**Hand-over note: survey operator, bare hexacopter frames**

The customer surveys crops and power lines with its own crews. It repairs its aircraft on its own bench and carries the cost. It wants a carbon-fibre hexacopter frame that folds for transport, supplied bare, 500 a year. It fits its own motors, electronics, battery and camera.

**Must fit**
- 850 mm across opposite motor axes, 16-inch propellers
- Motors: 220 g, 45 mm across, 40 mm high, 30 N thrust each; M3 holes on circles of 19 to 25 mm
- Flight controllers: M3 holes on 30.5 or 45 mm squares
- Battery: 2 kg, 75 mm wide, 65 mm high
- Camera with gimbal: 1 kg, M3 holes on squares of 45 to 57 mm, needs 250 mm of height above the ground

**Targets**
- Bare frame under 1.6 kg
- Folded, with motors on and propellers off, it goes into a case of 600 × 500 × 450 mm inside
- One person opens or folds it without tools in two minutes
- Cameras differ, so the camera must shift at least 30 mm fore and aft by hand for balance, and be shielded from vibration
- Stands on a 15° slope; takes a level landing at three times its weight
- Works in dust and wet grass
- Crews break arms and legs. Either must be changed in the field with hex keys and a small spanner, without opening the centre of the frame

**Money**
They will pay about €420. That leaves us €260 for parts and labour.

**Our side**
We are a small workshop for light metal and plastic parts. We neither stock nor cut carbon sheet, so any carbon must arrive cut to size. Two people assemble by hand.

**Design reasoning**

**1. Loads from the brief**

Six motors give 6 × 30 = 180 N. Frame (1.4 kg), motors (1.3), battery (2) and camera (1) make 5.7 kg, so full thrust is 180 / 5.7 = 31.6 N/kg, or 3.2 g. That also covers the landing up to 180 / (3 × 9.81) = 6.1 kg, which leaves 0.4 kg for propellers and electronics; the customer is to be asked what they weigh. The battery then pulls with 63 N and the camera with 32 N. Motor axes 425 mm from the centre are also 425 mm from each other, which leaves at most 19 mm between 406 mm propellers.

**2. Arms fold down, into height the camera already needs**

Plug-in arms lose because the motor leads would be unplugged every day. Arms that swing sideways lose because three a side, each over 320 mm from pivot to tip, would cross in one plane. Below the hub there is free height: the pivots stand 359 mm up.

The hub is 243 × 177 mm. Its side pivots lie 40 mm nearer the centre than the corner ones, so two arm tubes are 345 mm long and four are 305. Corner arms fold 86° to a stop. Side arms fold 77°, until the motor plate's tip rests on a foam sleeve on the skid.

**3. Thrust goes into solid faces, not the latch**

A side arm lifts with 30 × 0.325 = 9.75 N m. A latch bar 12 mm from the pivot would carry 810 N of that in every flight. Instead, a flange on the arm sleeve bears on the ends of the fork's cheeks above the pivot. At a mean lever of about 8 mm that is 1,220 N on those faces, and as much on the pivot post.

- Bushes: 1,220 N on 2 × 3.5 × 5 mm is 35 MPa, against 80 allowed.
- Post: 610 N × 4.25 mm on the tapped 5 mm section is about 250 MPa. That is too near yield for brass, so it is 42CrMo4, brass plated.

The post is 0.5 mm shorter than the fork is wide, so its screw draws the cheeks onto the bush flanges. At 450 N the hinge drags with 2 × 450 × 0.17 × 3.6 mm = 0.55 N m. Over 86° that absorbs 0.83 J, about what a corner arm with its motor gains in falling. A side arm arrives with a little left over, which the foam takes.

**4. A latch that only carries weight**

The latch holds the arm up: about 2.7 N m in a 3.2 g landing, or 225 N on the bar. The bar slides 10.5 mm in slots and lies over two hooks on the sleeve. The ledges slope 6° to the slot, too little for load to push the bar back. A guide screw stops the bar where it just touches them, so it cannot wedge. One turn takes up 0.45 × tan 6° = 0.05 mm. The spring (0.38 N/mm, compressed 6.5 to 17 mm) needs 2.5 to 6.5 N from two fingers.

**5. Two thin plates instead of one thick one**

A single plate would have to bend under every arm. Two plates 30 mm apart, with the forks as spacers, turn the moment into push and pull: 30 × (425 − 71.5) / 31.6 = 336 N. In flight the top plate is only pressed in its plane, so 1.2 mm should be enough. The bottom one is 2 mm, as it also carries legs, rails and battery.

Carbon sheet is ruled out by the workshop. Aluminium 7075-T6 has the stiffness (71 GPa) and strength (500 MPa), and routing needs no tool for 500 sets. It conducts, so circuit boards need insulating spacers.

**6. Stock tube for the arms**

At the sleeve's mouth a 20 × 18 mm carbon tube sees 30 × 288 / 270 mm³ = 32 MPa, and its end bends 1.3 mm. A 16 × 14 tube would bend twice as far. Two pairs of nylon half clamps hold a 1.5 mm motor plate above the tube and a 0.8 mm tray below. They leave 3.7 mm over the tube for the motor's screw heads.

**7. Legs that stand wide**

Upright struts would give a 134 mm track. Leaning them 23° gives 420 mm. In a level landing each 16 × 14 strut takes 45 N, and 45 × 342 × sin 23° / 166 mm³ = 36 MPa at its socket. Foam sleeves keep the skids and tees off the ground.

**8. Camera and battery below the hub**

Two 10 mm rails run in rubber grommets, which isolate the camera and let its mount slide 40 mm by hand. A plate with slotted screws would need tools and pass on vibration. The battery board hangs 100 mm under the hub, which leaves the top free for the controller. There is 79 mm under the rail hangers for the pack and 81 mm between the post feet.

A 1 kg camera 121 to 161 mm ahead of the middle needs the 2 kg pack centred 61 to 81 mm behind it, and 2 to 3 mm more for the mount's own weight. A board that ended at its rear posts, 60 mm back, would stop short of the pack's centre. It therefore runs on to 120 mm, with strap slots ahead of and behind those posts, which adds 20 g. At 84 mm the pack's centre lies 28.5 mm behind the rear posts: 63 × 28.5 / 35 mm³ = 51 MPa in the board between them, and 40 N on each of the two. Some 21 mm behind the middle the moment is still 1,240 N mm, and slots and oval openings leave only 17 mm³: 73 MPa, against 500.

**Making**

- Plates: drilled and routed 7075, anodised. Inside corners are 1.5 mm radius or more.
- Forks and sleeves: milled 6061, one design for all six arms. The fork's stop faces and pivot holes are cut in one set-up.
- Pivot posts, latch bars, knobs, rail plugs, battery posts and their feet: turned.
- Clamps, tees, leg sockets and hangers: moulded PA6-GF30. Clamps and tees have cored pockets that even out their walls. Milling 24 clamp halves a frame would not fit €260; 12,000 a year pay for a mould.
- Latch springs: coiled stainless wire.
- Bought: carbon tubes cut to length, bushes, grommets, foam, caps, inserts, screws and locknuts.

**Leads**

Motor leads run inside the tube, through the sleeve between post and latch bar, and under the fork's back wall. Battery leads rise through the cross-shaped opening in the bottom plate.

**Assembly and service**

1. Build the hinges; set the drag, then the guide screw.
2. Screw hinges, leg sockets and hangers to the bottom plate while both faces are open.
3. Fit the legs, then the battery posts. Slide in the rails and camera mount, then bond the end plugs.
4. Fit the battery board, then the top plate.
5. Clamp a motor box on each arm tube, push the tubes into their sleeves, lay the frame upside down on a flat table to level the motor plates, with 2.1 mm strips under the four corner ones, which stand 40 × sin 3° lower, and pinch the sleeves.

An arm tube comes out after two pinch screws and its motor box. A skid comes out with its two legs after two socket screws, one at each leg; two ear screws then free a broken leg from the skid.

**Check against the brief**

- 850 mm, 16-inch propellers: met, about 16 mm between tips, as the motors lean 3° inward.
- Motor, controller and gimbal patterns: met by slots for circles of 19 to 25 mm, for squares of 30.5 to 45 mm, and from 31 to 41 mm off the gimbal's centre, where its squares need 31.8 to 40.3.
- 30 N thrust: met for a steady pull by the sums above (the post's 250 MPa stands against some 900 for quenched and tempered 42CrMo4), except that buckling of the top plate is to be tested. Fatigue at the post's thread is still to be worked out. By the stiffness of the tubes alone, side arms with their motors ring just under 50 Hz and corner arms at about 60 Hz, which may be close to the rotors' speed in hover; to be tested. If they meet, the arm tubes need a thicker wall.
- Mass under 1.6 kg: met on estimate. The pieces as sized come to about 1.40 kg. The first frame is to be weighed.
- Case: met. Bare it folds to 454 × 439 × 382 mm; with motors it is about 507 wide, which lies along the case's 600 mm, with 454 in its 500 and 382 in its 450.
- Two minutes, no tools: no tools needed; time to be tested.
- Camera height 250 mm: met, 318 mm under the mount's screws.
- Balance 30 mm: met, the mount has 40 mm of travel. A 1 kg camera balances anywhere along it, with the pack strapped 63 to 84 mm behind the middle. With a lighter camera the pack sits further forward. When centred, a battery longer than about 140 mm reaches under the mount at its rear end, and a deep gimbal may then meet the pack first; to be tested with the customer's packs. Grommet grip and damping are to be tested.
- Battery size: met, 75 mm goes into 81 and 65 mm into 79.
- 15° slope: met, about 23° even with the centre of mass 380 mm up and 30 mm ahead of the middle, as with the camera fully forward and the pack centred.
- Landing at three times weight: to be tested. The bottom plate at the fork screws is the weak spot, estimated at 450 MPa against 500. The test must include the pack at its rearmost, where each rear post pulls on that plate with 40 N instead of 16. The stress in that case must be worked out first; if it passes 500 MPa, the plate must be thicker than 2 mm. Landing hard on one skid is not covered.
- Wet grass and dust: to be tested. All screws and their nuts are stainless, as blackened steel would rust first. That costs a little more, and the softer steel yields at about 450 MPa. M2.5 screws are therefore tightened to 0.35 N m at most and M3 to 0.6 N m, which pulls them to about 200 MPa; those that hold nylon parts get 0.2 N m. Pivot posts and latch bars are plated steel, which rusts where the brass wears through; if it does, they must become hardened stainless.
- Field repair: met if the motor plugs sit in the motor box, so the tube slides off over its leads. Nothing keys the tubes, so a new arm must be levelled again.
- €260: not costed; parts and hand assembly are to be priced before release. Stock tube, untooled plates, shared hinge parts and moulds only for parts needed in thousands serve it.

design.py (build123d, millimetres) builds the pieces and their assembly, and ends with product, the parts list, where each made piece names the folder of its shop programs. Its other words: bodies: what moves as one, the first standing still; joins: how the copies of a body hold; joints: a tree, each at 0 in the pose drawn; after: joints that move first; holds_by: the pair that keeps a setting, or hand, or load; stops: copies that meet at the end of a range; springs: their two ends; order: each copy with the way it comes from, and how far; show: about six seconds of the product at work; carries: the load of its use; yearly: how many are made in a year; spec: the ratings, loads, sizes and flows of such a product; drives: what moves each axis; tools: tool points with their payload. Part 1 of 2:

FILE: design.py
"""ZD850 folding hexacopter frame: a bare airframe with six latching arms, skids, payload rails and a battery board.

x points forward along the skids, z up. The buyer adds motors, propellers and electronics.
"""
from math import cos, pi, radians, sin, sqrt, tan

from build123d import *


# ---------------------------------------------------------------- materials and screw holes
CARBON, CARBON_DENSITY = "carbon fibre epoxy", 1.55  # stock roll-wrapped tube, 70 GPa along its length, ordered cut to length
PLATE = "aluminium 7075-T6"
ALLOY = "aluminium 6061-T6"
PIN_STEEL = "alloy steel 42CrMo4"  # under the brass plating of post and latch bar
NYLON = "PA6-GF30"
SPRING_STEEL = "stainless spring steel 301"
M25, M3 = 2.5, 3.0
PITCH = {M25: 0.45, M3: 0.5}
CLEAR = {M25: 2.7, M3: 3.2}
DRAFT, DRILL_POINT = 1.0, 118.0
TUBE_WALL = 1.0
STRETCH = 0.3  # foam and rubber are made this much too tight on a tube
ROUTER_R = 1.5  # smallest inside corner of a plate

# ---------------------------------------------------------------- hub plates
HUB_Z = 346.0  # underside of the bottom plate
BOTTOM_T, TOP_T = 2.0, 1.2
ARM_ANGLES = (30, 90, 150, 210, 270, 330)
CORNER_R, SIDE_R = 111.5, 71.5  # hub centre to the middle of a fork's screws
HUB_RIM = 17.0  # plate edge beyond that middle
HUB_HALF_L, HUB_CUT, HUB_CORNER_R = 121.5, 16.5, 6.0
HINGE_WINDOW = (19.0, 12.0)
CENTRE_D = 19.0
STRAP_W = 3.0
FRONT_STRAPS = ((58.5, 100), (67, 106), (75.5, 98), (84, 88))  # x, length
REAR_STRAPS = ((-88, 58), (-96.5, 66), (-104.5, 76), (-112.5, 84))
LONG_STRAPS = ((39.5, -86, -19), (46.5, -82, -19))  # y, from x, to x
SIDE_STRAP_X, SIDE_STRAP_L = 32.5, 27.0
SIDE_STRAPS = ((53.5, 3), (60.5, 3), (67.5, 3), (76.5, 6))  # y, width
POINTED_WINDOWS = ((14, 31, 48.5), (-14, -31, -42))  # x of tip, shoulders and back
POINTED_HALF_W, WINDOW_R = 15.0, 3.0
SIDE_WINDOW_W, SIDE_WINDOW_Y, SIDE_WINDOW_R = 25.0, (23, 50), 8.0
CONTROLLER_SQUARES = (30.5, 45.0)  # standard flight controller and distribution board patterns
DAMPER_HOLE, DAMPER_D = (43.5, 27.5), 4.0
LEAD_SLOTS, LEAD_SLOT = ((35.5, 34), (110.5, 33)), (19.0, 5.0)
MAST_D, MAST_SQUARES = 13.0, (20.0, 25.0)  # folding compass mast, over each leg: a key reaches the leg screws through its slots
CAMERA_X, CAMERA_SQUARE = 104.0, 30.0
ARROW_X, ARROW_NECK, ARROW_SHAFT, ARROW_HEAD = (95, 116), 105.0, 4.0, 20.0  # shows which way is forward
BELLY_SLOTS = ((0, 52, 107, 10), (15, 62, 112, 3), (24, 76, 100, 3), (49, 14, 40, 3))  # y, from x, to x, width
BELLY_WINDOW_AT, BELLY_WINDOW, LEG_WINDOW = (29, 71.5), 21.0, 12.0
BELLY_CROSS = (72.0, 84.0)  # opening for the battery leads, along x and y

# ---------------------------------------------------------------- hinge fork (x outward, z up from the bottom plate)
FORK_L, FORK_W, FORK_H, FORK_GAP = 32.0, 27.0, 30.0, 17.0
FORK_SCREWS = (25.0, 22.0)
FORK_EDGE, OPENING_EDGE, FORK_INNER_R = 0.5, 0.3, 3.2
PIVOT_X, PIVOT_Z, PIVOT_D = 30.0, 11.0, 5.0
DIHEDRAL, FOLD = 3.0, 86.0
SIDE_FOLD = 77.0  # a side arm comes to rest on the skid's middle sleeve
STOP = 5.0  # pivot to both stop faces, and to the sleeve's flange
NOSE_TOP, NOSE_R, NOSE_TOP_R = 26.0, 4.7, 2.0
NOTCH_DEPTH, NOTCH_Z = 7.5, (7.5, 23.5)
WALL_X, CABLE_WAY_H, CHANNEL_R = -6.0, 13.0, 4.5  # back wall and the way under it
CHEEK_WINDOW_X, CHEEK_WINDOW_Z, CHEEK_WINDOW_R = (-5.0, 9.5, 15.0), (4.5, 8.0, 12.5), 1.8
SAFETY_Z, SAFETY_D = 20.0, 2.5
BAR_X, BAR_Z, BAR_D = 18.0, 18.0, 5.0
LATCH_TRAVEL, SLOT_END = 10.5, 23.0
RUN = 0.05  # running clearance in a reamed hole, taken off the shaft
SLIDE = 0.1  # and against a milled face

# ---------------------------------------------------------------- latch and pivot
BAR_L, BAR_THREAD, BAR_BORE = 27.4, 6.0, 8.0
BAR_FLAT, BAR_FLAT_W = 0.5, 5.0  # seat of the spring and its guide
KNOB_D, KNOB_L, KNOB_WAIST_D, KNOB_WAIST = 9.0, 8.5, 6.5, (2.0, 4.5)
KNOB_RECESS_D, KNOB_RECESS, KNOB_EDGE = 5.0, 3.5, 0.6
SPRING_D, SPRING_WIRE, SPRING_COILS, SPRING_FREE = 4.2, 0.45, 18, 28.5
SPRING_FITTED = BAR_X - BAR_D / 2 + BAR_FLAT - WALL_X
# The guide screw's head meets the fork's back wall and stops the bar, so neither the spring nor a load can drive it into
# the wedge. With the arm raised, the screw is set so that the bar just touches the ledge; a nylon patch keeps it set.
GUIDE_L = 30.0
WEDGE = 6.0  # ledge against slot: one turn of the guide screw takes up 0.05 of play, and five turns are in hand
# The post is shorter than the fork is wide, so its screw draws the cheeks onto the bushes' flanges. It is tightened
# until the hinge drags with 0.55 N m (about 450 N), which brakes an unlatched arm with its motor and keeps it folded.
POST_L = FORK_W - 0.5
POST_HEAD_D, POST_HEAD, POST_THREAD, POST_BORE = 6.5, 1.2, 5.5, 7.2  # the post stays solid where it bends most
POST_KEY, POST_SOCKET, POST_PILOT = 2.0, 2.0, 2.8  # a hex socket holds the post against its screw
BUSH_D, BUSH_FLANGE_D, BUSH_FLANGE_T, BUSH_PRESS, BUSH_EDGE = 6.0, 9.0, 0.5, 0.04, 0.2
LEAD_IN = 0.3

# ---------------------------------------------------------------- arm sleeve (x along the arm from the pivot)
ARM_D, AXIS_Z = 20.0, 3.0
ARM_BORE = ARM_D + 0.1  # stock tube may be 0.05 over size, and the socket's floor end can't spring open
BARREL_D, BARREL_END, SOCKET_FLOOR, MOUTH = 23.0, 37.0, 7.5, 0.5
FLANGE_D, FLANGE_T = 26.0, 3.0
TONGUE_W = FORK_GAP - 2 * BUSH_FLANGE_T
TONGUE_BACK, HOOK_TIP, HOOK_NOSE, RAMP_END, THROAT_R = -5.5, -16.0, 2.0, -6.0, 2.6
LEAD_WAY_W, LEAD_WAY_H, LEAD_WAY_R = 10.0, 16.0, 3.5
EAR_L, EAR_W, EAR_DROP, EAR_R = 11.5, 8.0, 17.5, 1.6
PINCH_DROP, PINCH_PITCH = 14.5, 5.5
PINCH_X = [BARREL_END - (EAR_L + s * PINCH_PITCH) / 2 for s in (1, -1)]
SLIT_W, SLIT_SAW_D, SLIT_END, SLIT_DEPTH = 1.0, 40.0, 22.0, 9.0

# ---------------------------------------------------------------- arm and motor box
SHORT_TUBE, LONG_TUBE = 305.0, 345.0
MOTOR_SCREWS = (50.0, 25.0)
HEAD_ROOM = 3.7  # between tube and motor plate, for the motor's M3 cap screws (ISO 4762) on their washers
CLAMP_W, CLAMP_H, CLAMP_T, CLAMP_GAP = 30.0, ARM_D / 2 + HEAD_ROOM, 5.0, 0.6
CLAMP_CORE_Y, CLAMP_CORE = 8.0, (2.0, 3.5, 4.7)  # pockets that keep the walls even
MOTOR_T, TRAY_T, BOX_W = 1.5, 0.8, 31.0
BOX_END, BOX_TIP, BOX_BOW, BOX_CORNER_R = 31.0, 37.0, 3.0, 2.0
MOTOR_DISC_D, SHAFT_RELIEF_D = 41.0, 11.0
MOTOR_CIRCLES, MOTOR_SLOTS = (19.0, 25.0), 8  # for motors whose M3 holes lie 19 to 25 apart across the shaft
TIE_WINDOW_X, TIE_WINDOW_W, TIE_BOW = (28.0, 34.5), 18.0, 1.0
TRAY_HOLES = ((-13.5, 11), (0, 7), (13.5, 11))  # x, diameter
TRAY_SLOT_Y, TRAY_SLOT_L = 11.5, 28.0

# ---------------------------------------------------------------- landing gear
LEG_X, LEG_Y, LEAN = 61.5, 67.0, 23.0  # where a strut's axis meets the underside of the hub
STRUT_D, STRUT_L = 16.0, 350.0
SKID_D, SKID_L = 10.0, 450.0
FOAM_D, FOAM_L, MID_FOAM_L, FOAM_X = 19.0, 100.0, 84.0, 144.0
FOAM_RIBS, FOAM_GROOVE_W, FOAM_GROOVE = 5, 4.0, 2.0
CAP_D, CAP_L, CAP_END = 11.6, 24.0, 2.0
SKID_Z = FOAM_D / 2
LEG_LENGTH = (HUB_Z - SKID_Z) / cos(radians(LEAN))
SKID_Y = LEG_Y + LEG_LENGTH * sin(radians(LEAN))
TEE_L, TEE_D, TEE_COLLAR_D, TEE_COLLAR = 37.0, 13.0, 14.5, 3.5
TEE_SOCKET_D, TEE_H, TEE_FLOOR, TEE_SLIT = 20.0, 25.0, 11.0, 2.0  # floor and slit
TEE_EAR_X, TEE_EAR_Z, TEE_EAR_D, TEE_EAR_T = 13.0, 21.5, 7.0, 5.0
TEE_LAND_X, TEE_LAND_GAP = 11.0, 1.0  # the slit narrows between the ears, which meet once the strut is gripped
EAR_ROOT_R = 2.0  # at the pinch ears of tee and leg socket, whose screws are tightened to 0.2 N m
TEE_SCREW_Z, TEE_SCREW_SEAT, TEE_HEAD_D, TEE_NUT_AF = 7.5, 4.0, 5.0, 5.2
TEE_BORE = STRUT_D + 0.2  # so the middle screw closes on the skid first, and the ears then on the strut
TEE_CORE_X, TEE_CORE, TEE_CORE_H = 5.0, (8.0, 3.0), 4.0  # pockets that keep the walls even
SOCKET_D, SOCKET_L, SOCKET_VENT_D, SOCKET_CORE_D = 20.0, 24.0, 13.5, 15.5
SOCKET_SEAT = LEG_LENGTH - TEE_FLOOR - STRUT_L
SOCKET_FLANGE, SOCKET_FLANGE_T, SOCKET_FLANGE_R, SOCKET_SHIFT = 32.0, 4.0, 3.5, -1.5
SOCKET_SCREWS, INSERT_D = 25.0, 3.5  # heat-set M2.5 inserts, as long as the flange is thick
SOCKET_HEEL = SOCKET_FLANGE_T * tan(radians(LEAN))  # the flange's sides lean with the strut, so it is this much wider inboard
MAST_AT = (LEG_X, LEG_Y + SOCKET_SHIFT)
SOCKET_RIB, SOCKET_RIB_T = 11.5, 2.0
SOCKET_EAR, SOCKET_EAR_T, SOCKET_SLIT = 16.0, 10.0, 2.0  # inboard
SOCKET_PINCH_Y, SOCKET_PINCH_Z = -13.0, -20.0

# ---------------------------------------------------------------- rails, gimbal plate and battery board
RAIL_D, RAIL_L, RAIL_Y, RAIL_REAR = 10.0, 330.0, 33.5, -119.0
HANGER_DROP, HANGER_W, HANGER_T, HANGER_R, HANGER_BORE = 12.0, 26.0, 5.0, 8.5, 13.0
HANGER_FOOT, HANGER_SCREWS, HANGER_PILOT_D, HANGER_PILOT = 3.0, 16.0, 2.0, 9.5
GROMMET_D, GROMMET_LIP, GROMMET_GRIP = 14.5, 1.0, 0.1  # a hand slides the mount, and its camera's weight doesn't
GROMMET_L = HANGER_T + 2 * GROMMET_LIP
GIMBAL_BASE, GIMBAL_TRAVEL = 92.0, 40.0  # the mount stands at the rails' front end, and slides back for balance
GIMBAL_FRONT = RAIL_REAR + RAIL_L - GROMMET_L / 2
GIMBAL_HANGER_X = (GIMBAL_FRONT - GIMBAL_BASE, GIMBAL_FRONT)
HUB_HANGER_X = (RAIL_REAR + GROMMET_L / 2, GIMBAL_HANGER_X[0] - GIMBAL_TRAVEL - GROMMET_L)
PLUG_D, PLUG_HEAD, PLUG_EDGE = 13.5, 2.0, 0.8  # wider than a hanger's eye: the end stop of mount and rails
PLUG_STEM_D, PLUG_STEM, PLUG_BORE = RAIL_D - 2 * TUBE_WALL - 0.1, 10.0, 6.0  # set in epoxy
BOARD_T, GIMBAL_T, DECK_R = 1.5, 1.2, 4.0
GIMBAL_SIZE, GIMBAL_FAN, GIMBAL_SLOTS = (102.0, 95.0), (31.0, 41.0), 16
GIMBAL_HOLE_D = 30.0
GIMBAL_X = sum(GIMBAL_HANGER_X) / 2
BOARD_SIZE, BOARD_POSTS, BOARD_SLOT_W = (180.0, 100.0), (111.0, 89.0), 4.0
BOARD_X = -30.0  # the board runs on behind its posts, to where the pack balances a 1 kg camera
BOARD_LONG_SLOTS = (30, 37.5, 45)
BOARD_LONG_X = ((-46.5, 46.5), (-106.5, -64.5))  # from x, to x: the board stays whole between the rear posts, where it bends most
BOARD_CROSS_SLOTS = ((44, 50), (53.5, 76), (-104, 50), (-113.5, 76))  # x, length
BOARD_HOLE_D, PETAL_AT, PETAL, PETAL_ANGLE = 14.0, 24.5, (13.0, 6.5), 41.0
ROD_D, ROD_L, ROD_THREAD, ROD_BORE = 5.0, 94.0, 8.0, 10.5
ROD_AF, ROD_FLAT_W, ROD_FLAT_Z = 4.0, 6.0, ROD_L - 15.0  # spanner flats close under the hub
FOOT_D, FOOT_H = 7.5, 6.0

# ---------------------------------------------------------------- standard parts: head across, head high, key
CAP_HEAD = {M25: (4.5, 2.5, 2.0), M3: (5.5, 3.0, 2.5)}  # ISO 4762
BUTTON_HEAD = {M3: (5.7, 1.65, 2.0)}  # ISO 7380
COLLAR_D, COLLAR_T, PIVOT_SCREW_L = 6.9, 0.7, 5.0  # M3, ISO 7380-2
PAN_HEAD = (4.8, 2.0)
NUT_AF, NUT_H, LOCK_H = 5.0, 2.3, 3.5  # M2.5, DIN 985; each screw stands four pitches or more out of its nut

FORK_Z = HUB_Z + BOTTOM_T
TOP_Z = FORK_Z + FORK_H
RAIL_Z = HUB_Z - HANGER_DROP
BOARD_Z = HUB_Z - ROD_L - FOOT_H - BOARD_T
GIMBAL_Z = RAIL_Z - HANGER_DROP - GIMBAL_T
UP = (Align.CENTER, Align.CENTER, Align.MIN)
DOWN = (Align.CENTER, Align.CENTER, Align.MAX)
SIGNS = (1, -1)


def is_side(angle):
    return angle % 180 == 90


def hinge_at(angle):
    """A fork's place in the plan of the hub."""
    return Rot(0, 0, angle) * Pos(SIDE_R if is_side(angle) else CORNER_R, 0)


def corners(length, width):
    return [(sx * length / 2, sy * width / 2) for sx in SIGNS for sy in SIGNS]


def both_sides(x, y):
    return sorted({(x, y), (x, -y)})


def all_quarters(x, y):
    return sorted({(sx * x, sy * y) for sx in SIGNS for sy in SIGNS})


def near(shapes, *points):
    """For each point, the vertex or edge that lies nearest to it."""
    return [shapes.sort_by_distance(Vector(*p))[0] for p in points]


def turned(outline):
    """A half section (radius, z) to revolve about z."""
    with BuildSketch(Plane.XZ) as half:
        with BuildLine():
            Polyline(*outline, close=True)
        make_face()
    return half.sketch


FORK_HOLES = [hinge_at(a) * Pos(*p) for a in ARM_ANGLES for p in corners(*FORK_SCREWS)]
SOCKET_HOLES = [(x, y + SOCKET_SHIFT) for x, y in corners(SOCKET_SCREWS, SOCKET_SCREWS)]
LEGS = [Pos(x, s * LEG_Y) * Rot(0, 0, 90 - 90 * s) for s in SIGNS for x in (LEG_X, -LEG_X)]
LEG_HOLES = [leg * Pos(*p) for leg in LEGS for p in SOCKET_HOLES]


def hanger_holes(stations):
    return [(x, s * RAIL_Y + t * HANGER_SCREWS / 2) for x in stations for s in SIGNS for t in SIGNS]


# ================================================================ plates
def hub_outline():
    """Bowed sides and ends, corners cut square to the arms, with the forks' windows and screw holes."""
    end, side = [(hinge_at(ARM_ANGLES[0]) * Pos(HUB_RIM, t)).position for t in (-HUB_CUT, HUB_CUT)]
    with BuildSketch() as plan:
        with BuildLine():
            for s in SIGNS:
                ThreePointArc((s * end.X, -end.Y), (s * HUB_HALF_L, 0), (s * end.X, end.Y))
                ThreePointArc((side.X, s * side.Y), (0, s * (SIDE_R + HUB_RIM)), (-side.X, s * side.Y))
                for t in SIGNS:
                    Line((s * end.X, t * end.Y), (s * side.X, t * side.Y))
        make_face()
        fillet(plan.vertices(), HUB_CORNER_R)
        with Locations(*[hinge_at(a) for a in ARM_ANGLES]):
            RectangleRounded(*HINGE_WINDOW, ROUTER_R, mode=Mode.SUBTRACT)
        with Locations(*FORK_HOLES):
            Circle(CLEAR[M25] / 2, mode=Mode.SUBTRACT)
        Circle(CENTRE_D / 2, mode=Mode.SUBTRACT)
    return plan.sketch


def make_top_plate():
    with BuildPart() as plate:
        extrude(hub_outline(), TOP_T, dir=(0, 0, 1))
        with BuildSketch():  # strap and tie slots
            for x, length in FRONT_STRAPS + REAR_STRAPS:
                with Locations((x, 0)):
                    SlotOverall(length, STRAP_W, rotation=90)
            for y, x0, x1 in LONG_STRAPS:
                with Locations(*both_sides((x0 + x1) / 2, y)):
                    SlotOverall(x1 - x0, STRAP_W)
            for y, width in SIDE_STRAPS:
                with Locations(*all_quarters(SIDE_STRAP_X, y)):
                    SlotOverall(SIDE_STRAP_L, width)
            for at in LEAD_SLOTS:
                with Locations(*both_sides(*at)):
                    SlotOverall(*LEAD_SLOT, rotation=90)
        extrude(amount=TOP_T, mode=Mode.SUBTRACT)
        with BuildSketch() as pointed:  # lead windows ahead of and behind the controller
            for tip, shoulder, back in POINTED_WINDOWS:
                h = POINTED_HALF_W if back > 0 else -POINTED_HALF_W
                Polygon((tip, 0), (shoulder, -h), (back, -h), (back, h), (shoulder, h), align=None)
            fillet(pointed.vertices(), WINDOW_R)
        extrude(amount=TOP_T, mode=Mode.SUBTRACT)
        with BuildSketch() as beside:  # and beside it
            inner, outer = SIDE_WINDOW_Y
            with Locations(*both_sides(0, (inner + outer) / 2)):
                Rectangle(SIDE_WINDOW_W, outer - inner)
            fillet(near(beside.vertices(), *all_quarters(SIDE_WINDOW_W / 2, inner)), SIDE_WINDOW_R)
            fillet(near(beside.vertices(), *all_quarters(SIDE_WINDOW_W / 2, outer)), WINDOW_R)
        extrude(amount=TOP_T, mode=Mode.SUBTRACT)
        with BuildSketch():  # seats of the controller, the compass mast and a camera
            for centres, (small, large) in (([(0, 0)], CONTROLLER_SQUARES), (all_quarters(*MAST_AT), MAST_SQUARES)):
                with Locations(*centres), PolarLocations((small + large) / sqrt(8), 4, start_angle=45):
                    SlotCenterToCenter((large - small) / sqrt(2), CLEAR[M3])
            with Locations(*all_quarters(*MAST_AT)):
                Circle(MAST_D / 2)
            with Locations(*all_quarters(*DAMPER_HOLE)):
                Circle(DAMPER_D / 2)
            with Locations((CAMERA_X, 0)), GridLocations(CAMERA_SQUARE, CAMERA_SQUARE, 2, 2):
                Circle(CLEAR[M25] / 2)
        extrude(amount=TOP_T, mode=Mode.SUBTRACT)
        with BuildSketch() as arrow:
            tail, tip = ARROW_X
            half = [(tail, ARROW_SHAFT / 2), (ARROW_NECK, ARROW_SHAFT / 2), (ARROW_NECK, ARROW_HEAD / 2)]
            Polygon(*[(x, -y) for x, y in half], (tip, 0), *half[::-1], align=None)
            fillet(near(arrow.vertices(), (tip, 0), *both_sides(*half[0]), *both_sides(*half[2])), ROUTER_R)
        extrude(amount=TOP_T, mode=Mode.SUBTRACT)
    return plate.part


def make_bottom_plate():
    with BuildPart() as plate:
        extrude(hub_outline(), BOTTOM_T, dir=(0, 0, 1))
        with BuildSketch():  # strap slots and lead windows
            for y, x0, x1, width in BELLY_SLOTS:
                with Locations(*all_quarters((x0 + x1) / 2, y)):
                    SlotOverall(x1 - x0, width)
            with Locations(*all_quarters(*BELLY_WINDOW_AT)):
                RectangleRounded(BELLY_WINDOW, BELLY_WINDOW, WINDOW_R)
            with Locations(*LEGS):
                RectangleRounded(LEG_WINDOW, LEG_WINDOW, WINDOW_R)
        extrude(amount=BOTTOM_T, mode=Mode.SUBTRACT)
        with BuildSketch() as cross:
            Rectangle(BELLY_CROSS[0], CENTRE_D + 1)
            Rectangle(CENTRE_D + 1, BELLY_CROSS[1])
            fillet(cross.vertices(), 2 * WINDOW_R)
        extrude(amount=BOTTOM_T, mode=Mode.SUBTRACT)
        with Locations(*LEG_HOLES, *[Pos(*p) for p in hanger_holes(HUB_HANGER_X)]):
            Hole(CLEAR[M25] / 2)
        with Locations(*corners(*BOARD_POSTS)):
            Hole(CLEAR[M3] / 2)
        for square in CONTROLLER_SQUARES:  # distribution board
            with GridLocations(square, square, 2, 2):
                Hole(CLEAR[M3] / 2)
    return plate.part


def box_outline(back, front):
    """A motor box's plate: straight sides, bowed ends and the four screw holes."""
    h = BOX_W / 2
    with BuildSketch() as plan:
        with BuildLine():
            ThreePointArc((front - BOX_BOW, -h), (front, 0), (front - BOX_BOW, h))
            ThreePointArc((BOX_BOW - back, -h), (-back, 0), (BOX_BOW - back, h))
            for s in SIGNS:
                Line((BOX_BOW - back, s * h), (front - BOX_BOW, s * h))
        make_face()
        fillet(plan.vertices(), BOX_CORNER_R)
        with Locations(*corners(*MOTOR_SCREWS)):
            Circle(CLEAR[M25] / 2, mode=Mode.SUBTRACT)
    return plan.sketch


def make_motor_plate():
    with BuildPart() as plate:
        extrude(box_outline(BOX_END, BOX_TIP), MOTOR_T, dir=(0, 0, 1))
        Cylinder(MOTOR_DISC_D / 2, MOTOR_T, align=UP)
        blend_x = sqrt(MOTOR_DISC_D**2 - BOX_W**2) / 2
        fillet(near(plate.edges().filter_by(Axis.Z), *all_quarters(blend_x, BOX_W / 2)), WINDOW_R)
        with BuildSketch():
            Circle(SHAFT_RELIEF_D / 2)
            small, large = MOTOR_CIRCLES
            with PolarLocations((small + large) / 4, MOTOR_SLOTS):
                SlotCenterToCenter((large - small) / 2, CLEAR[M3])
        extrude(amount=MOTOR_T, mode=Mode.SUBTRACT)
        with BuildSketch() as tie:  # its outer edge is bowed like the plate's tip
            (inner, outer), h = TIE_WINDOW_X, TIE_WINDOW_W / 2
            with BuildLine():
                bow = ThreePointArc((outer - TIE_BOW, -h), (outer, 0), (outer - TIE_BOW, h))
                Polyline(bow @ 1, (inner, h), (inner, -h), bow @ 0)
            make_face()
            fillet(tie.vertices(), ROUTER_R)
        extrude(amount=MOTOR_T, mode=Mode.SUBTRACT)
    return plate.part


def make_motor_tray():
    with BuildPart() as plate:
        extrude(box_outline(BOX_END, BOX_END), TRAY_T, dir=(0, 0, 1))
        with BuildSketch():
            for x, d in TRAY_HOLES:
                with Locations((x, 0)):
                    Circle(d / 2)
            with Locations(*both_sides(0, TRAY_SLOT_Y)):
                SlotOverall(TRAY_SLOT_L, STRAP_W)
        extrude(amount=TRAY_T, mode=Mode.SUBTRACT)
    return plate.part


def make_battery_board():
    with BuildPart() as plate:
        with BuildSketch(), Locations((BOARD_X, 0)):
            RectangleRounded(*BOARD_SIZE, DECK_R)
        extrude(amount=BOARD_T)
        with BuildSketch():
            for y in BOARD_LONG_SLOTS:
                for x0, x1 in BOARD_LONG_X:
                    with Locations(*both_sides((x0 + x1) / 2, y)):
                        SlotOverall(x1 - x0, BOARD_SLOT_W)
            for x, length in BOARD_CROSS_SLOTS:
                with Locations((x, 0)):
                    SlotOverall(length, BOARD_SLOT_W, rotation=90)
            Circle(BOARD_HOLE_D / 2)
            with Locations(*[Rot(0, 0, half + s * PETAL_ANGLE) * Pos(PETAL_AT, 0) for half in (0, 180) for s in SIGNS]):
                Ellipse(*PETAL)
        extrude(amount=BOARD_T, mode=Mode.SUBTRACT)
        with Locations(*corners(*BOARD_POSTS)):
            Hole(CLEAR[M3] / 2)
    return plate.part


def make_gimbal_plate():
    with BuildPart() as plate:
        with BuildSketch():
            RectangleRounded(*GIMBAL_SIZE, DECK_R)
        extrude(amount=GIMBAL_T)
        with BuildSketch():
            Circle(GIMBAL_HOLE_D / 2)
            inner, outer = GIMBAL_FAN
            with PolarLocations((inner + outer) / 2, GIMBAL_SLOTS):
                SlotCenterToCenter(outer - inner, CLEAR[M3])
        extrude(amount=GIMBAL_T, mode=Mode.SUBTRACT)
        with Locations(*hanger_holes([x - GIMBAL_X for x in GIMBAL_HANGER_X])):
            Hole(CLEAR[M25] / 2)
    return plate.part


# ================================================================ stock carbon tubes, each along x from 0
def tube(d, length):
    with BuildPart() as cut:
        with BuildSketch(Plane.YZ):
            Circle(d / 2)
            Circle(d / 2 - TUBE_WALL, mode=Mode.SUBTRACT)
        extrude(amount=length)
    return cut.part


def make_short_arm_tube():
    return tube(ARM_D, SHORT_TUBE)


def make_long_arm_tube():
    return tube(ARM_D, LONG_TUBE)


def make_strut():
    return tube(STRUT_D, STRUT_L)


def make_skid():
    return tube(SKID_D, SKID_L)


def make_rail():
    return tube(RAIL_D, RAIL_L)


# ================================================================ hinge
def from_pivot(radius, angle):
    return Vector(PIVOT_X, PIVOT_Z) + Vector(radius, 0).rotate(Axis.Z, angle)


def on_stop(angle, along):
    """A point of the stop face that the flange meets when the arm points at this angle."""
    return from_pivot(STOP, angle) + Vector(0, along).rotate(Axis.Z, angle)


def fork_side():
    """The fork's side outline. The nose ends in the flight stop, and its underside is the folded stop."""
    front, down = FORK_L / 2, DIHEDRAL - FOLD
    tip = on_stop(DIHEDRAL, (NOSE_TOP - on_stop(DIHEDRAL, 0).Y) / cos(radians(DIHEDRAL)))
    root = on_stop(down, (on_stop(down, 0).X - front) / sin(radians(down)))
    relief = PIVOT_D / 2  # the faces stand proud of the round, so the flange swings clear between them
    low, high = NOTCH_Z
    notch = [(-front, high), (NOTCH_DEPTH - front, high), (NOTCH_DEPTH - front, low), (-front, low)]
    with BuildSketch() as side:
        with BuildLine():
            Polyline(from_pivot(NOSE_R, DIHEDRAL), on_stop(DIHEDRAL, relief), tip, (front, NOSE_TOP), (front, FORK_H),
                     (-front, FORK_H), *notch, (-front, 0), (front, 0), root, on_stop(down, -relief), from_pivot(NOSE_R, down))
            RadiusArc(from_pivot(NOSE_R, down), from_pivot(NOSE_R, DIHEDRAL), -NOSE_R)
        make_face()
        fillet(near(side.vertices(), (front, NOSE_TOP), root, *notch[1:3]), FORK_INNER_R)
        fillet(near(side.vertices(), tip), NOSE_TOP_R)
    return side.sketch


def cheek_openings():
    """The latch bar's slot and the stepped window under it."""
    (x0, x1, x2), (z0, z1, z2) = CHEEK_WINDOW_X, CHEEK_WINDOW_Z
    back = BAR_X - LATCH_TRAVEL
    with BuildSketch() as openings:
        Polygon((x0, z0), (x1, z0), (x1, z1), (x2, z1), (x2, z2), (x0, z2), align=None)
        fillet(near(openings.vertices(), (x0, z0), (x1, z0), (x2, z1), (x2, z2), (x0, z2)), CHEEK_WINDOW_R)
        with Locations(((back + SLOT_END) / 2, BAR_Z)):
            SlotCenterToCenter(SLOT_END - back, BAR_D)
    return openings.sketch


def fork_channel():
    """The room between the cheeks, in plan."""
    with BuildSketch() as plan:
        with Locations((WALL_X, 0)):
            RectangleRounded(2 * FORK_L, FORK_GAP, CHANNEL_R, align=(Align.MIN, Align.CENTER))
    return plan.sketch


def make_hinge_fork():
    with BuildPart() as fork:
        extrude(Plane.XZ * fork_side(), FORK_W / 2, both=True)
        extrude(Plane.XZ * cheek_openings(), FORK_W / 2, both=True, mode=Mode.SUBTRACT)
        cheeks = fork.faces().filter_by(Axis.Y)
        chamfer([edge for cheek in cheeks for edge in cheek.outer_wire().edges()], FORK_EDGE)
        cheeks = fork.faces().filter_by(Axis.Y)
        chamfer([edge for cheek in cheeks for opening in cheek.inner_wires() for edge in opening.edges()], OPENING_EDGE)
        extrude(fork_channel(), FORK_H, mode=Mode.SUBTRACT)
        Box(FORK_L, FORK_GAP, CABLE_WAY_H, align=UP, mode=Mode.SUBTRACT)
        with BuildSketch(Plane.XZ):
            for z, d in ((PIVOT_Z, PIVOT_D), (SAFETY_Z, SAFETY_D)):
                with Locations((PIVOT_X, z)):
                    Circle(d / 2)
        extrude(amount=FORK_W / 2, both=True, mode=Mode.SUBTRACT)
        with Locations(*[Pos(PIVOT_X, s * FORK_W / 2, PIVOT_Z) * Rot(-s * 90, 0, 0) for s in SIGNS]):  # lead-in for the post
            CounterSinkHole(PIVOT_D / 2, PIVOT_D / 2 + LEAD_IN, 1, 90)
        with Locations(Plane.YZ), Locations((0, BAR_Z)):  # for the guide screw
            Hole(CLEAR[M25] / 2)
        with BuildSketch():  # M2.5 from below, breaking out into the notch and the window
            with Locations(*corners(*FORK_SCREWS)):
                Circle(M25 / 2)
        extrude(amount=CHEEK_WINDOW_Z[1] + CHEEK_WINDOW_R, mode=Mode.SUBTRACT)
        with BuildSketch(Plane.XY.offset(BAR_Z)):  # and from above, into the notch and the slot
            with Locations(*corners(*FORK_SCREWS)):
                Circle(M25 / 2)
        extrude(amount=FORK_H - BAR_Z, mode=Mode.SUBTRACT)
    return fork.part


def on_ledge(x):
    """A point of the ledge, which touches the shut latch bar from below."""
    bar, slope = Vector(BAR_X - PIVOT_X, BAR_Z - PIVOT_Z).rotate(Axis.Z, -DIHEDRAL), radians(WEDGE - DIHEDRAL)
    return x, bar.Y - (BAR_D - SLIDE) / 2 / cos(slope) + (x - bar.X) * tan(slope)


def tongue_side():
    """The tongue's side outline: a ledge that hooks under the latch bar, and a ramp that pushes the bar aside."""
    top, bottom = AXIS_Z + BARREL_D / 2, AXIS_Z - BARREL_D / 2
    throat, tip = on_ledge(TONGUE_BACK), on_ledge(HOOK_TIP)
    chin = (HOOK_TIP, tip[1] - HOOK_NOSE)
    with BuildSketch() as side:
        Polygon((STOP, bottom), (STOP, top), (TONGUE_BACK, top), throat, tip, chin, (RAMP_END, bottom), align=None)
        fillet(near(side.vertices(), throat), THROAT_R)
        fillet(near(side.vertices(), tip, chin), HOOK_NOSE / 2)
    return side.sketch


def eared_section():
    """The barrel with its pinch ear, seen along the arm."""
    with BuildSketch() as section:
        with Locations((0, AXIS_Z)):
            Circle(BARREL_D / 2)
            Rectangle(EAR_W, EAR_DROP, align=(Align.CENTER, Align.MAX))
        root = AXIS_Z - sqrt(BARREL_D**2 - EAR_W**2) / 2
        fillet(near(section.vertices(), (EAR_W / 2, root), (-EAR_W / 2, root)), EAR_R)
    return section.sketch


def lead_way():
    """The opening that the motor leads take through the socket's floor, seen along the arm."""
    with BuildSketch() as section:
        with Locations((0, AXIS_Z)):
            RectangleRounded(LEAD_WAY_W, LEAD_WAY_H, LEAD_WAY_R)
    return section.sketch


SAFETY_AT = Vector(0, SAFETY_Z - PIVOT_Z).rotate(Axis.Z, -DIHEDRAL)


def make_arm_sleeve():
    axis = Plane.YZ * Pos(0, AXIS_Z)
    with BuildPart() as sleeve:
        extrude(Plane.XZ * tongue_side(), TONGUE_W / 2, both=True)
        with Locations(axis):
            Cylinder(BARREL_D / 2, 2 * BARREL_END, mode=Mode.INTERSECT)
            with Locations((0, 0, STOP)):
                Cylinder(FLANGE_D / 2, FLANGE_T, align=UP)
                Cylinder(BARREL_D / 2, BARREL_END - STOP, align=UP)
        extrude(Plane.YZ.offset(BARREL_END - EAR_L) * eared_section(), EAR_L)
        with Locations(axis * Pos(0, 0, BARREL_END)):  # socket for a 20 mm tube
            CounterSinkHole(ARM_BORE / 2, ARM_BORE / 2 + MOUTH, BARREL_END - SOCKET_FLOOR, 90)
        with Locations((STOP, 0, AXIS_Z)):  # the gap between the two hooks
            Box(STOP - HOOK_TIP, LEAD_WAY_W, FLANGE_D, align=(Align.MAX, Align.CENTER, Align.CENTER), mode=Mode.SUBTRACT)
        extrude(Plane.YZ * lead_way(), SOCKET_FLOOR, mode=Mode.SUBTRACT)
        with BuildSketch(Plane.XZ):  # the slit, with the saw's run-out
            with Locations(((SLIT_END + BARREL_END) / 2, AXIS_Z - SLIT_DEPTH - SLIT_SAW_D / 2)):
                SlotCenterToCenter(BARREL_END - SLIT_END, SLIT_SAW_D)
        extrude(amount=SLIT_W / 2, both=True, mode=Mode.SUBTRACT)
        with Locations(Plane.XZ):
            Hole(BUSH_D / 2)
            with Locations(SAFETY_AT):
                Hole(SAFETY_D / 2)
            with Locations(*[(x, AXIS_Z - PINCH_DROP) for x in PINCH_X]):
                Hole(M25 / 2)
                Cylinder(CLEAR[M25] / 2, EAR_W, align=DOWN, mode=Mode.SUBTRACT)
    return sleeve.part


def make_pivot_post():
    """A binding post: head with a hex socket below z = 0, M3 in the far end."""
    with BuildPart() as post:
        Cylinder((PIVOT_D - RUN) / 2, POST_L, align=UP)
        Cylinder(POST_HEAD_D / 2, POST_HEAD, align=DOWN)
        rims = post.edges().filter_by(GeomType.CIRCLE).sort_by(Axis.Z)
        chamfer([rims[0], rims[-1]], LEAD_IN)
        with Locations((0, 0, POST_L)):
            Hole(M3 / 2, POST_BORE)
        with BuildSketch(Plane.XY.offset(-POST_HEAD)):
            RegularPolygon(POST_KEY / 2, 6, major_radius=False)
        extrude(amount=POST_SOCKET, mode=Mode.SUBTRACT)
        with Locations(Pos(0, 0, -POST_HEAD) * Rot(180, 0, 0)):  # room for the broach's chips
            Hole(POST_KEY / 2, POST_PILOT)
    return post.part


def make_latch_bar():
    """Along z, M2.5 in both ends; the spring bears on the flat, round the guide screw's M2.5 hole."""
    with BuildPart() as bar:
        Cylinder((BAR_D - SLIDE) / 2, BAR_L)
        chamfer(bar.edges().filter_by(GeomType.CIRCLE), LEAD_IN)
        with Locations((BAR_FLAT - BAR_D / 2, 0, 0)):
            Box(BAR_D, BAR_D, BAR_FLAT_W, align=(Align.MAX, Align.CENTER, Align.CENTER), mode=Mode.SUBTRACT)
        with Locations(Plane.YZ):
            Hole(M25 / 2)
        with Locations(Pos(0, 0, BAR_L / 2), Pos(0, 0, -BAR_L / 2) * Rot(180, 0, 0)):
            Hole(M25 / 2, BAR_BORE)
    return bar.part


def make_latch_knob():
    with BuildPart() as knob:
        Cylinder(KNOB_D / 2, KNOB_L, align=UP)
        chamfer(knob.edges().filter_by(GeomType.CIRCLE), KNOB_EDGE)
        low, high = KNOB_WAIST
        with BuildSketch(Plane.XZ):  # finger groove
            with Locations((KNOB_WAIST_D / 2, (low + high) / 2)):
                SlotOverall(KNOB_D, high - low, align=(Align.MIN, Align.CENTER))
        revolve(axis=Axis.Z, mode=Mode.SUBTRACT)
        with Locations((0, 0, KNOB_L)):
            CounterBoreHole(CLEAR[M25] / 2, KNOB_RECESS_D / 2, KNOB_RECESS)
    return knob.part


def ring(outside, bore, height):
    with BuildPart() as part:
        Cylinder(outside / 2, height, align=UP)
        Hole(bore / 2)
    return part.part


def make_latch_spring():
    # the room that the coils take when fitted
    return ring(SPRING_D, SPRING_D - 2 * SPRING_WIRE, SPRING_FITTED)


def make_pivot_bush():
    """A flanged plain bearing, as long as a hook is thick; the flange lies on z = 0."""
    with BuildPart() as bush:
        Cylinder(BUSH_FLANGE_D / 2, BUSH_FLANGE_T, align=UP)
        Cylinder((BUSH_D + BUSH_PRESS) / 2, (TONGUE_W - LEAD_WAY_W) / 2, align=DOWN)
        rims = bush.edges().filter_by(GeomType.CIRCLE).sort_by(Axis.Z)
        chamfer([rims[0], rims[-1]], BUSH_EDGE)
        with Locations((0, 0, BUSH_FLANGE_T)):
            CounterSinkHole(PIVOT_D / 2, PIVOT_D / 2 + BUSH_EDGE, counter_sink_angle=90)
    return bush.part


# ================================================================ moulded fittings
def clamp_pins():
    """What the mould's core leaves empty in a clamp half: two drafted screw holes and two pockets."""
    height = CLAMP_H - CLAMP_GAP / 2
    with BuildPart() as pins:
        with BuildSketch(Plane.XY.offset(height)), Locations(*both_sides(0, MOTOR_SCREWS[1] / 2)):
            Circle(CLEAR[M25] / 2)
        extrude(amount=-height, taper=-0.6 * DRAFT)
        with BuildSketch(), Locations(*both_sides(0, CLAMP_CORE_Y)):
            RectangleRounded(*CLAMP_CORE[:2], 0.6)
        extrude(amount=CLAMP_CORE[2], taper=DRAFT)
    return pins.part


def make_tube_clamp():
    """Half a clamp: the plate lies on z = 0, the tube runs along x at z = CLAMP_H."""
    with BuildPart() as clamp:
        with BuildSketch():
            RectangleRounded(CLAMP_T, CLAMP_W, 1)
        extrude(amount=CLAMP_H - CLAMP_GAP / 2, taper=0.6 * DRAFT)
        with Locations(Plane.YZ), Locations((0, CLAMP_H)):
            Hole(ARM_D / 2)
        add(clamp_pins(), mode=Mode.SUBTRACT)
    return clamp.part


def tee_hollow():
    """The seat for a 16 mm tube, two pockets in its floor, and the slit from its mouth down to the skid."""
    floor = Plane.ZX.offset(TEE_FLOOR)
    with BuildPart() as hollow:
        with BuildSketch(floor):
            Circle(TEE_BORE / 2)
        extrude(amount=TEE_H - TEE_FLOOR)
        with BuildSketch(floor), Locations(*both_sides(0, TEE_CORE_X)):
            SlotOverall(*TEE_CORE)
        extrude(amount=-TEE_CORE_H, taper=DRAFT)
        with BuildSketch(Plane.ZX.offset(TEE_H)):
            Rectangle(TEE_SLIT, 2 * TEE_LAND_X)
        extrude(amount=-TEE_H, taper=0.6 * DRAFT)
        with BuildSketch(Plane.ZX.offset(TEE_H)):  # between the ears' lands
            Rectangle(TEE_LAND_GAP, TEE_L + TEE_COLLAR)
        extrude(amount=-TEE_H)
    return hollow.part


def make_skid_tee():
    """The skid runs along x, the strut along y; three screws along z draw the slit shut on both."""
    end, r, rc, rs = TEE_L / 2, TEE_D / 2, TEE_COLLAR_D / 2, TEE_SOCKET_D / 2
    with BuildPart() as tee:
        with BuildSketch():  # cross tube with a collar at each end
            half = [(end, 0), (end, rc), (end - TEE_COLLAR, rc), (end - TEE_COLLAR - rc + r, r)]
            Polygon(*half, *[(-x, y) for x, y in half[::-1]], align=None)
        revolve(axis=Axis.X)
        with BuildSketch():  # strut socket, which runs out into the cross tube
            Polygon((0, -r / 2), (r / 2, -r / 2), (rs, r / 2), (rs, TEE_H), (0, TEE_H), align=None)
        revolve(axis=Axis.Y)
        with BuildSketch(), Locations((0, TEE_EAR_Z)):
            SlotCenterToCenter(2 * TEE_EAR_X, TEE_EAR_D)
        extrude(amount=TEE_EAR_T, both=True, taper=DRAFT)
        seats = [(x, TEE_EAR_Z, z) for x, z in all_quarters(sqrt(rs**2 - TEE_EAR_T**2), TEE_EAR_T)]
        flanks = [(x, TEE_EAR_Z - TEE_EAR_D / 2, z) for x, z in all_quarters(rs, TEE_EAR_T / 2)]
        fillet(near(tee.edges(), *seats, *flanks), EAR_ROOT_R)
        with Locations(Plane.YZ):  # for a 10 mm tube
            Hole(SKID_D / 2)
        add(tee_hollow(), mode=Mode.SUBTRACT)
        with Locations(*TEE_HOLES):
            Hole(CLEAR[M25] / 2)
        with BuildSketch(Plane.XY.offset(TEE_SCREW_SEAT)), Locations((0, TEE_SCREW_Z)):
            Circle(TEE_HEAD_D / 2)
        extrude(amount=rs, taper=-DRAFT, mode=Mode.SUBTRACT)
        with BuildSketch(Plane.XY.offset(-TEE_SCREW_SEAT)), Locations((0, TEE_SCREW_Z)):  # nut trap
            RegularPolygon(TEE_NUT_AF / 2, 6, major_radius=False)
        extrude(amount=-rs, taper=-DRAFT, mode=Mode.SUBTRACT)
    return tee.part


TEE_HOLES = [(TEE_EAR_X, TEE_EAR_Z), (-TEE_EAR_X, TEE_EAR_Z), (0, TEE_SCREW_Z)]
HUB_FACE = Plane.XY.rotated((-LEAN, 0, 0))  # the hub's underside, seen from a leg socket
FLANGE_FACE = Plane((0, 0, -SOCKET_FLANGE_T / cos(radians(LEAN))), HUB_FACE.x_dir, HUB_FACE.z_dir)


def socket_body():
    """The leg socket's outside: the strut runs down z, and the flange lies slanted under the hub."""
    rise = SOCKET_L + SOCKET_FLANGE * tan(radians(LEAN)) / 2
    mouth = Plane.XY.offset(-SOCKET_L)
    with BuildPart() as socket:
        with BuildSketch(mouth) as eared:  # the barrel with its pinch ear, on the inboard side
            Circle(SOCKET_D / 2)
            Rectangle(SOCKET_EAR_T, SOCKET_EAR, align=(Align.CENTER, Align.MAX))
            root = -sqrt(SOCKET_D**2 - SOCKET_EAR_T**2) / 2
            fillet(near(eared.vertices(), *[(s * SOCKET_EAR_T / 2, root) for s in SIGNS]), EAR_ROOT_R)
        extrude(amount=rise, taper=-DRAFT)
        with BuildSketch(mouth):  # a rib ahead and one behind
            Rectangle(2 * SOCKET_RIB, SOCKET_RIB_T)
        extrude(amount=rise, taper=-DRAFT)
        split(bisect_by=HUB_FACE, keep=Keep.BOTTOM)
        for face, inset in ((HUB_FACE, 0), (FLANGE_FACE, SOCKET_FLANGE_T * tan(radians(1.5 * DRAFT)))):
            with BuildSketch(face), Locations((0, SOCKET_SHIFT - SOCKET_HEEL / 2)):
                RectangleRounded(SOCKET_FLANGE - 2 * inset, SOCKET_FLANGE + SOCKET_HEEL - 2 * inset, SOCKET_FLANGE_R - inset)
        loft()
    return socket.part


def socket_vent():
    """The opening above the strut's seat."""
    with BuildPart() as vent:
        with BuildSketch(Plane.XY.offset(-SOCKET_SEAT)):
            Circle(SOCKET_VENT_D / 2)
        extrude(amount=SOCKET_L, taper=-DRAFT)
    return vent.part


def socket_slit():
    with BuildPart() as slit:
        with BuildSketch(Plane.XY.offset(-SOCKET_L)):
            Rectangle(SOCKET_SLIT, SOCKET_FLANGE, align=(Align.CENTER, Align.MAX))
        extrude(amount=2 * SOCKET_L, taper=0.6 * DRAFT)
        split(bisect_by=FLANGE_FACE, keep=Keep.BOTTOM)
        with BuildSketch(Plane.XY.offset(-SOCKET_SEAT)):  # above the seat it only parts the ear
            Rectangle(2 * SOCKET_SLIT, SOCKET_D)
        extrude(amount=SOCKET_L, taper=-DRAFT, mode=Mode.SUBTRACT)
    return slit.part


def socket_blank():
    """The leg socket as moulded, with a drafted bore that is drilled to size afterwards."""
    with BuildPart() as socket:
        add(socket_body())
        with BuildSketch(Plane.XY.offset(-SOCKET_L)):
            Circle(SOCKET_CORE_D / 2)
        extrude(amount=SOCKET_L - SOCKET_SEAT, taper=0.6 * DRAFT, mode=Mode.SUBTRACT)
        add([socket_vent(), socket_slit()], mode=Mode.SUBTRACT)
    return socket.part


def make_leg_socket():
    with BuildPart() as socket:
        add(socket_blank())
        with Locations(Pos(0, 0, -SOCKET_L) * Rot(180, 0, 0)):  # for a 16 mm tube
            CounterSinkHole(STRUT_D / 2, STRUT_D / 2 + MOUTH, SOCKET_L - SOCKET_SEAT, 90)
        with Locations((0, 0, -SOCKET_SEAT)):  # the drill's point leaves the seat conical
            Cone(STRUT_D / 2, 0, STRUT_D / 2 / tan(radians(DRILL_POINT / 2)), align=UP, mode=Mode.SUBTRACT)
        with Locations(HUB_FACE), Locations(*SOCKET_HOLES):
            Hole(INSERT_D / 2, SOCKET_FLANGE_T + 1)
        with Locations(Plane.YZ), Locations((SOCKET_PINCH_Y, SOCKET_PINCH_Z)):
            Hole(CLEAR[M25] / 2)
    return socket.part


def hanger_blank():
    """The rail runs along z; the foot lies at y = HANGER_DROP."""
    foot = HANGER_DROP - HANGER_FOOT
    with BuildPart() as hanger:
        with BuildSketch():
            with BuildLine():
                eye = CenterArc((0, 0), HANGER_R, 200, 140)
                Polyline(eye @ 1, (HANGER_W / 2, foot), (HANGER_W / 2, HANGER_DROP), (-HANGER_W / 2, HANGER_DROP), (-HANGER_W / 2, foot), eye @ 0)
            make_face()
            Circle(HANGER_BORE / 2, mode=Mode.SUBTRACT)
        extrude(amount=HANGER_T / 2, both=True)
    return hanger.part


def make_rail_hanger():
    with BuildPart() as hanger:
        add(hanger_blank())
        with Locations(*[Pos(s * HANGER_SCREWS / 2, HANGER_DROP) * Rot(-90, 0, 0) for s in SIGNS]):
            Hole(HANGER_PILOT_D / 2, HANGER_PILOT)
    return hanger.part


# ================================================================ battery posts and rail plug
def make_battery_post():
    with BuildPart() as post:
        Cylinder(ROD_D / 2, ROD_L, align=UP)
        chamfer(post.edges().filter_by(GeomType.CIRCLE), LEAD_IN)
        with Locations(Pos(0, 0, ROD_L), Rot(180, 0, 0)):
            Hole(M3 / 2, ROD_BORE)
        with Locations(*[(s * (ROD_AF + ROD_D) / 2, 0, ROD_FLAT_Z) for s in SIGNS]):
            Box(ROD_D, ROD_D, ROD_FLAT_W, mode=Mode.SUBTRACT)
    return post.part


def make_post_foot():
    with BuildPart() as foot:
        Cylinder(FOOT_D / 2, FOOT_H, align=UP)
        chamfer(foot.edges().filter_by(GeomType.CIRCLE), LEAD_IN)
        Hole(CLEAR[M3] / 2)
    return foot.part


def make_rail_plug():
    """The rail's end lies at z = 0."""
    with BuildPart() as plug:
        Cylinder(PLUG_D / 2, PLUG_HEAD, align=UP)
        Cylinder(PLUG_STEM_D / 2, PLUG_STEM, align=DOWN)
        chamfer(plug.edges().filter_by(GeomType.CIRCLE).sort_by(Axis.Z)[-1], PLUG_EDGE)
        chamfer(plug.edges().filter_by(GeomType.CIRCLE).sort_by(Axis.Z)[0], LEAD_IN)
        with Locations(Pos(0, 0, -PLUG_STEM) * Rot(180, 0, 0)):
            Hole(PLUG_BORE / 2, PLUG_STEM - 1)
    return plug.part


# ================================================================ bought parts
def foam_sleeve(length):
    r, bore, rib = FOAM_D / 2, (SKID_D - STRETCH) / 2, length / FOAM_RIBS
    outside = [(r - FOAM_GROOVE, 0)]
    for k in range(FOAM_RIBS):
        outside += [(r, k * rib + FOAM_GROOVE_W / 2), (r, (k + 1) * rib - FOAM_GROOVE_W / 2), (r - FOAM_GROOVE, (k + 1) * rib)]
    with BuildPart() as sleeve:
        revolve(turned([(bore, 0), *outside, (bore, length)]), Axis.Z)
    return sleeve.part


def make_skid_cap():
    """The skid's end lies at z = 0."""
    with BuildPart() as cap:
        with Locations((0, 0, CAP_END)):
            Cylinder(CAP_D / 2, CAP_L, align=DOWN)
        fillet(cap.edges().sort_by(Axis.Z)[-1], 1.5 * CAP_END)
        Cylinder((SKID_D - STRETCH) / 2, CAP_L, align=DOWN, mode=Mode.SUBTRACT)
    return cap.part


def make_grommet():
    with BuildPart() as grommet:
        Cylinder(HANGER_BORE / 2, HANGER_T)
        with Locations(*[(0, 0, s * (HANGER_T + GROMMET_LIP) / 2) for s in SIGNS]):
            Cylinder(GROMMET_D / 2, GROMMET_LIP)
        Hole((RAIL_D - GROMMET_GRIP) / 2)
    return grommet.part


def socket_screw(d, length, head, rounding):
    across, high, key = head
    with BuildPart() as screw:
        Cylinder(across / 2, high, align=UP)
        fillet(screw.edges().sort_by(Axis.Z)[-1], rounding * high)
        Cylinder(d / 2, length, align=DOWN)
        with BuildSketch(Plane.XY.offset(high)):
            RegularPolygon(key / 2, 6, major_radius=False)
        extrude(amount=-0.55 * high, mode=Mode.SUBTRACT)
    return screw.part


def cap_screw(d, length):
    return socket_screw(d, length, CAP_HEAD[d], 0.1)


def button_screw(d, length):
    return socket_screw(d, length, BUTTON_HEAD[d], 0.85)


def make_pivot_screw():
    with BuildPart() as screw:
        add(button_screw(M3, PIVOT_SCREW_L))
        Cylinder(COLLAR_D / 2, COLLAR_T, align=UP)
    return screw.part

def make_leg_insert():
    # without its knurl
    with BuildPart() as insert:
        Cylinder(INSERT_D / 2, SOCKET_FLANGE_T, align=DOWN)
        Hole(M25 / 2)
    return insert.part


def tapping_screw(d, length):
    # without its cross recess
    across, high = PAN_HEAD
    with BuildPart() as screw:
        Cylinder(across / 2, high, align=UP)
        fillet(screw.edges().sort_by(Axis.Z)[-1], high / 2)
        revolve(turned([(0, 0), (d / 2, 0), (d / 2, 0.8 * d - length), (0.1 * d, -length), (0, -length)]), Axis.Z)
    return screw.part


def make_lock_nut():
    with BuildPart() as part:
        with BuildSketch():
            RegularPolygon(NUT_AF / 2, 6, major_radius=False)
        extrude(amount=NUT_H)
        Cylinder(0.47 * NUT_AF, LOCK_H, align=UP)
        Hole(M25 / 2)
    return part.part


# ================================================================ places
FLIP = Rot(180, 0, 0)
TO_X, TO_Y, FROM_Y = Rot(0, 90, 0), Rot(-90, 0, 0), Rot(90, 0, 0)  # turn z to +x, +y and -y
FORKS = [Pos(0, 0, FORK_Z) * hinge_at(a) for a in ARM_ANGLES]
PIVOTS = [fork * Pos(PIVOT_X, 0, PIVOT_Z) for fork in FORKS]
BARS = [fork * Pos(BAR_X, 0, BAR_Z) for fork in FORKS]
KNOBS = [bar * way * Pos(0, 0, BAR_L / 2) for bar in BARS for way in (TO_Y, FROM_Y)]
SPRINGS = [fork * Pos(WALL_X, 0, BAR_Z) * TO_X for fork in FORKS]
ARMS = [pivot * Rot(0, -DIHEDRAL, 0) for pivot in PIVOTS]
TUBES = [arm * Pos(SOCKET_FLOOR, 0, AXIS_Z) for arm in ARMS]
BOXES = [at * Pos((LONG_TUBE if is_side(a) else SHORT_TUBE) - (MOTOR_SCREWS[0] + CLAMP_T) / 2, 0) for a, at in zip(ARM_ANGLES, TUBES)]
BOX_HOLES = [box * Pos(*p) for box in BOXES for p in corners(*MOTOR_SCREWS)]
SOCKETS = [Pos(0, 0, HUB_Z) * leg * Rot(LEAN, 0, 0) for leg in LEGS]
SOCKET_PINCHES = [at * Pos(0, SOCKET_PINCH_Y, SOCKET_PINCH_Z) * Rot(0, s * 90, 0) for at, s in zip(SOCKETS, (1, -1, -1, 1))]  # heads away from the middle
TEES = [at * Pos(0, 0, -LEG_LENGTH) * Rot(90, 180, 0) for at in SOCKETS]  # y up the strut, z outward
SKIDS = [Pos(0, s * SKID_Y, SKID_Z) for s in SIGNS]
HANGERS = [Pos(x, s * RAIL_Y, RAIL_Z) * TO_X * Rot(0, 0, turn) for stations, turn in ((HUB_HANGER_X, 90), (GIMBAL_HANGER_X, -90)) for x in stations for s in SIGNS]
RAILS = [Pos(RAIL_REAR, s * RAIL_Y, RAIL_Z) for s in SIGNS]
POSTS = corners(*BOARD_POSTS)
SOCKET_EAR_SEAT = SOCKET_EAR_T / 2 + (SOCKET_L + SOCKET_PINCH_Z) * tan(radians(DRAFT))

if __name__ == "__main__":
    fork, sleeve, post, bush = make_hinge_fork(), make_arm_sleeve(), make_pivot_post(), make_pivot_bush()
    bar, knob, spring = make_latch_bar(), make_latch_knob(), make_latch_spring()
    short_tube, long_tube, motor_plate, tray, clamp = make_short_arm_tube(), make_long_arm_tube(), make_motor_plate(), make_motor_tray(), make_tube_clamp()
    socket, strut, tee, skid, cap = make_leg_socket(), make_strut(), make_skid_tee(), make_skid(), make_skid_cap()
    foam, mid_foam = foam_sleeve(FOAM_L), foam_sleeve(MID_FOAM_L)
    hanger, grommet, rail, plug = make_rail_hanger(), make_grommet(), make_rail(), make_rail_plug()
    rod, foot = make_battery_post(), make_post_foot()
    m25x6, m25x8, m25x10, m25x14, m25x16, m25x35, guide_screw = (cap_screw(M25, length) for length in (6, 8, 10, 14, 16, 35, GUIDE_L))
    m3x8, m3x14, pivot_screw = button_screw(M3, 8), button_screw(M3, 14), make_pivot_screw()
    tapping, lock_nut, insert = tapping_screw(M25, 10), make_lock_nut(), make_leg_insert()
    assembly = Compound(children=[
        Pos(0, 0, HUB_Z) * make_bottom_plate(),  # Bottom plate-1
        Pos(0, 0, TOP_Z) * make_top_plate(),  # Top plate-1
        *[at * fork for at in FORKS],  # Hinge fork
        *[Pos(0, 0, TOP_Z + TOP_T) * at * m25x8 for at in FORK_HOLES],  # Top screw
        *[Pos(0, 0, HUB_Z) * at * FLIP * m25x8 for at in FORK_HOLES],  # Bottom screw
        *[at * TO_Y * Pos(0, 0, -FORK_W / 2) * post for at in PIVOTS],  # Pivot post
        *[at * TO_Y * Pos(0, 0, FORK_W / 2) * pivot_screw for at in PIVOTS],  # Pivot screw
        *[at * way * Pos(0, 0, TONGUE_W / 2) * bush for at in PIVOTS for way in (TO_Y, FROM_Y)],  # Pivot bush
        *[at * TO_Y * bar for at in BARS],  # Latch bar
        *[at * knob for at in KNOBS],  # Latch knob
        *[at * Pos(0, 0, KNOB_L - KNOB_RECESS) * m25x10 for at in KNOBS],  # Knob screw
        *[at * spring for at in SPRINGS],  # Latch spring
        *[at * Pos(NOTCH_DEPTH - FORK_L / 2, 0, BAR_Z) * TO_X * FLIP * guide_screw for at in FORKS],  # Guide screw
        *[at * sleeve for at in ARMS],  # Arm sleeve
        *[at * Pos(x, EAR_W / 2, AXIS_Z - PINCH_DROP) * TO_Y * m25x8 for at in ARMS for x in PINCH_X],  # Sleeve screw
        *[at * short_tube for a, at in zip(ARM_ANGLES, TUBES) if not is_side(a)],  # Short arm tube
        *[at * long_tube for a, at in zip(ARM_ANGLES, TUBES) if is_side(a)],  # Long arm tube
        *[at * Rot(turn, 0, 0) * Pos(s * MOTOR_SCREWS[0] / 2, 0, -CLAMP_H) * clamp for at in BOXES for turn in (0, 180) for s in SIGNS],  # Tube clamp
        *[at * Pos(0, 0, CLAMP_H) * motor_plate for at in BOXES],  # Motor plate
        *[at * Pos(0, 0, -CLAMP_H - TRAY_T) * tray for at in BOXES],  # Motor tray
        *[at * Pos(0, 0, CLAMP_H + MOTOR_T) * m25x35 for at in BOX_HOLES],  # Box screw
        *[at * Pos(0, 0, -CLAMP_H - TRAY_T) * FLIP * lock_nut for at in BOX_HOLES],  # Box nut
        *[at * socket for at in SOCKETS],  # Leg socket
        *[Pos(0, 0, FORK_Z) * at * m25x6 for at in LEG_HOLES],  # Leg screw
        *[Pos(0, 0, HUB_Z) * at * insert for at in LEG_HOLES],  # Leg insert
        *[at * Pos(0, 0, SOCKET_EAR_SEAT) * m25x16 for at in SOCKET_PINCHES],  # Socket screw
        *[at * FLIP * Pos(0, 0, SOCKET_EAR_SEAT) * lock_nut for at in SOCKET_PINCHES],  # Socket nut
        *[at * Pos(0, 0, -SOCKET_SEAT) * TO_X * strut for at in SOCKETS],  # Strut
        *[at * tee for at in TEES],  # Skid tee
        *[at * Pos(*p, TEE_EAR_T) * m25x16 for at in TEES for p in TEE_HOLES[:2]],  # Ear screw
        *[at * Pos(*p, -TEE_EAR_T) * FLIP * lock_nut for at in TEES for p in TEE_HOLES[:2]],  # Ear nut
        *[at * Pos(*TEE_HOLES[2], TEE_SCREW_SEAT) * m25x14 for at in TEES],  # Tee screw
        *[at * Pos(*TEE_HOLES[2], -TEE_SCREW_SEAT) * FLIP * lock_nut for at in TEES],  # Tee nut
        *[at * Pos(-SKID_L / 2, 0) * skid for at in SKIDS],  # Skid
        *[at * Pos(s * FOAM_X - FOAM_L / 2, 0) * TO_X * foam for at in SKIDS for s in SIGNS],  # Foam sleeve
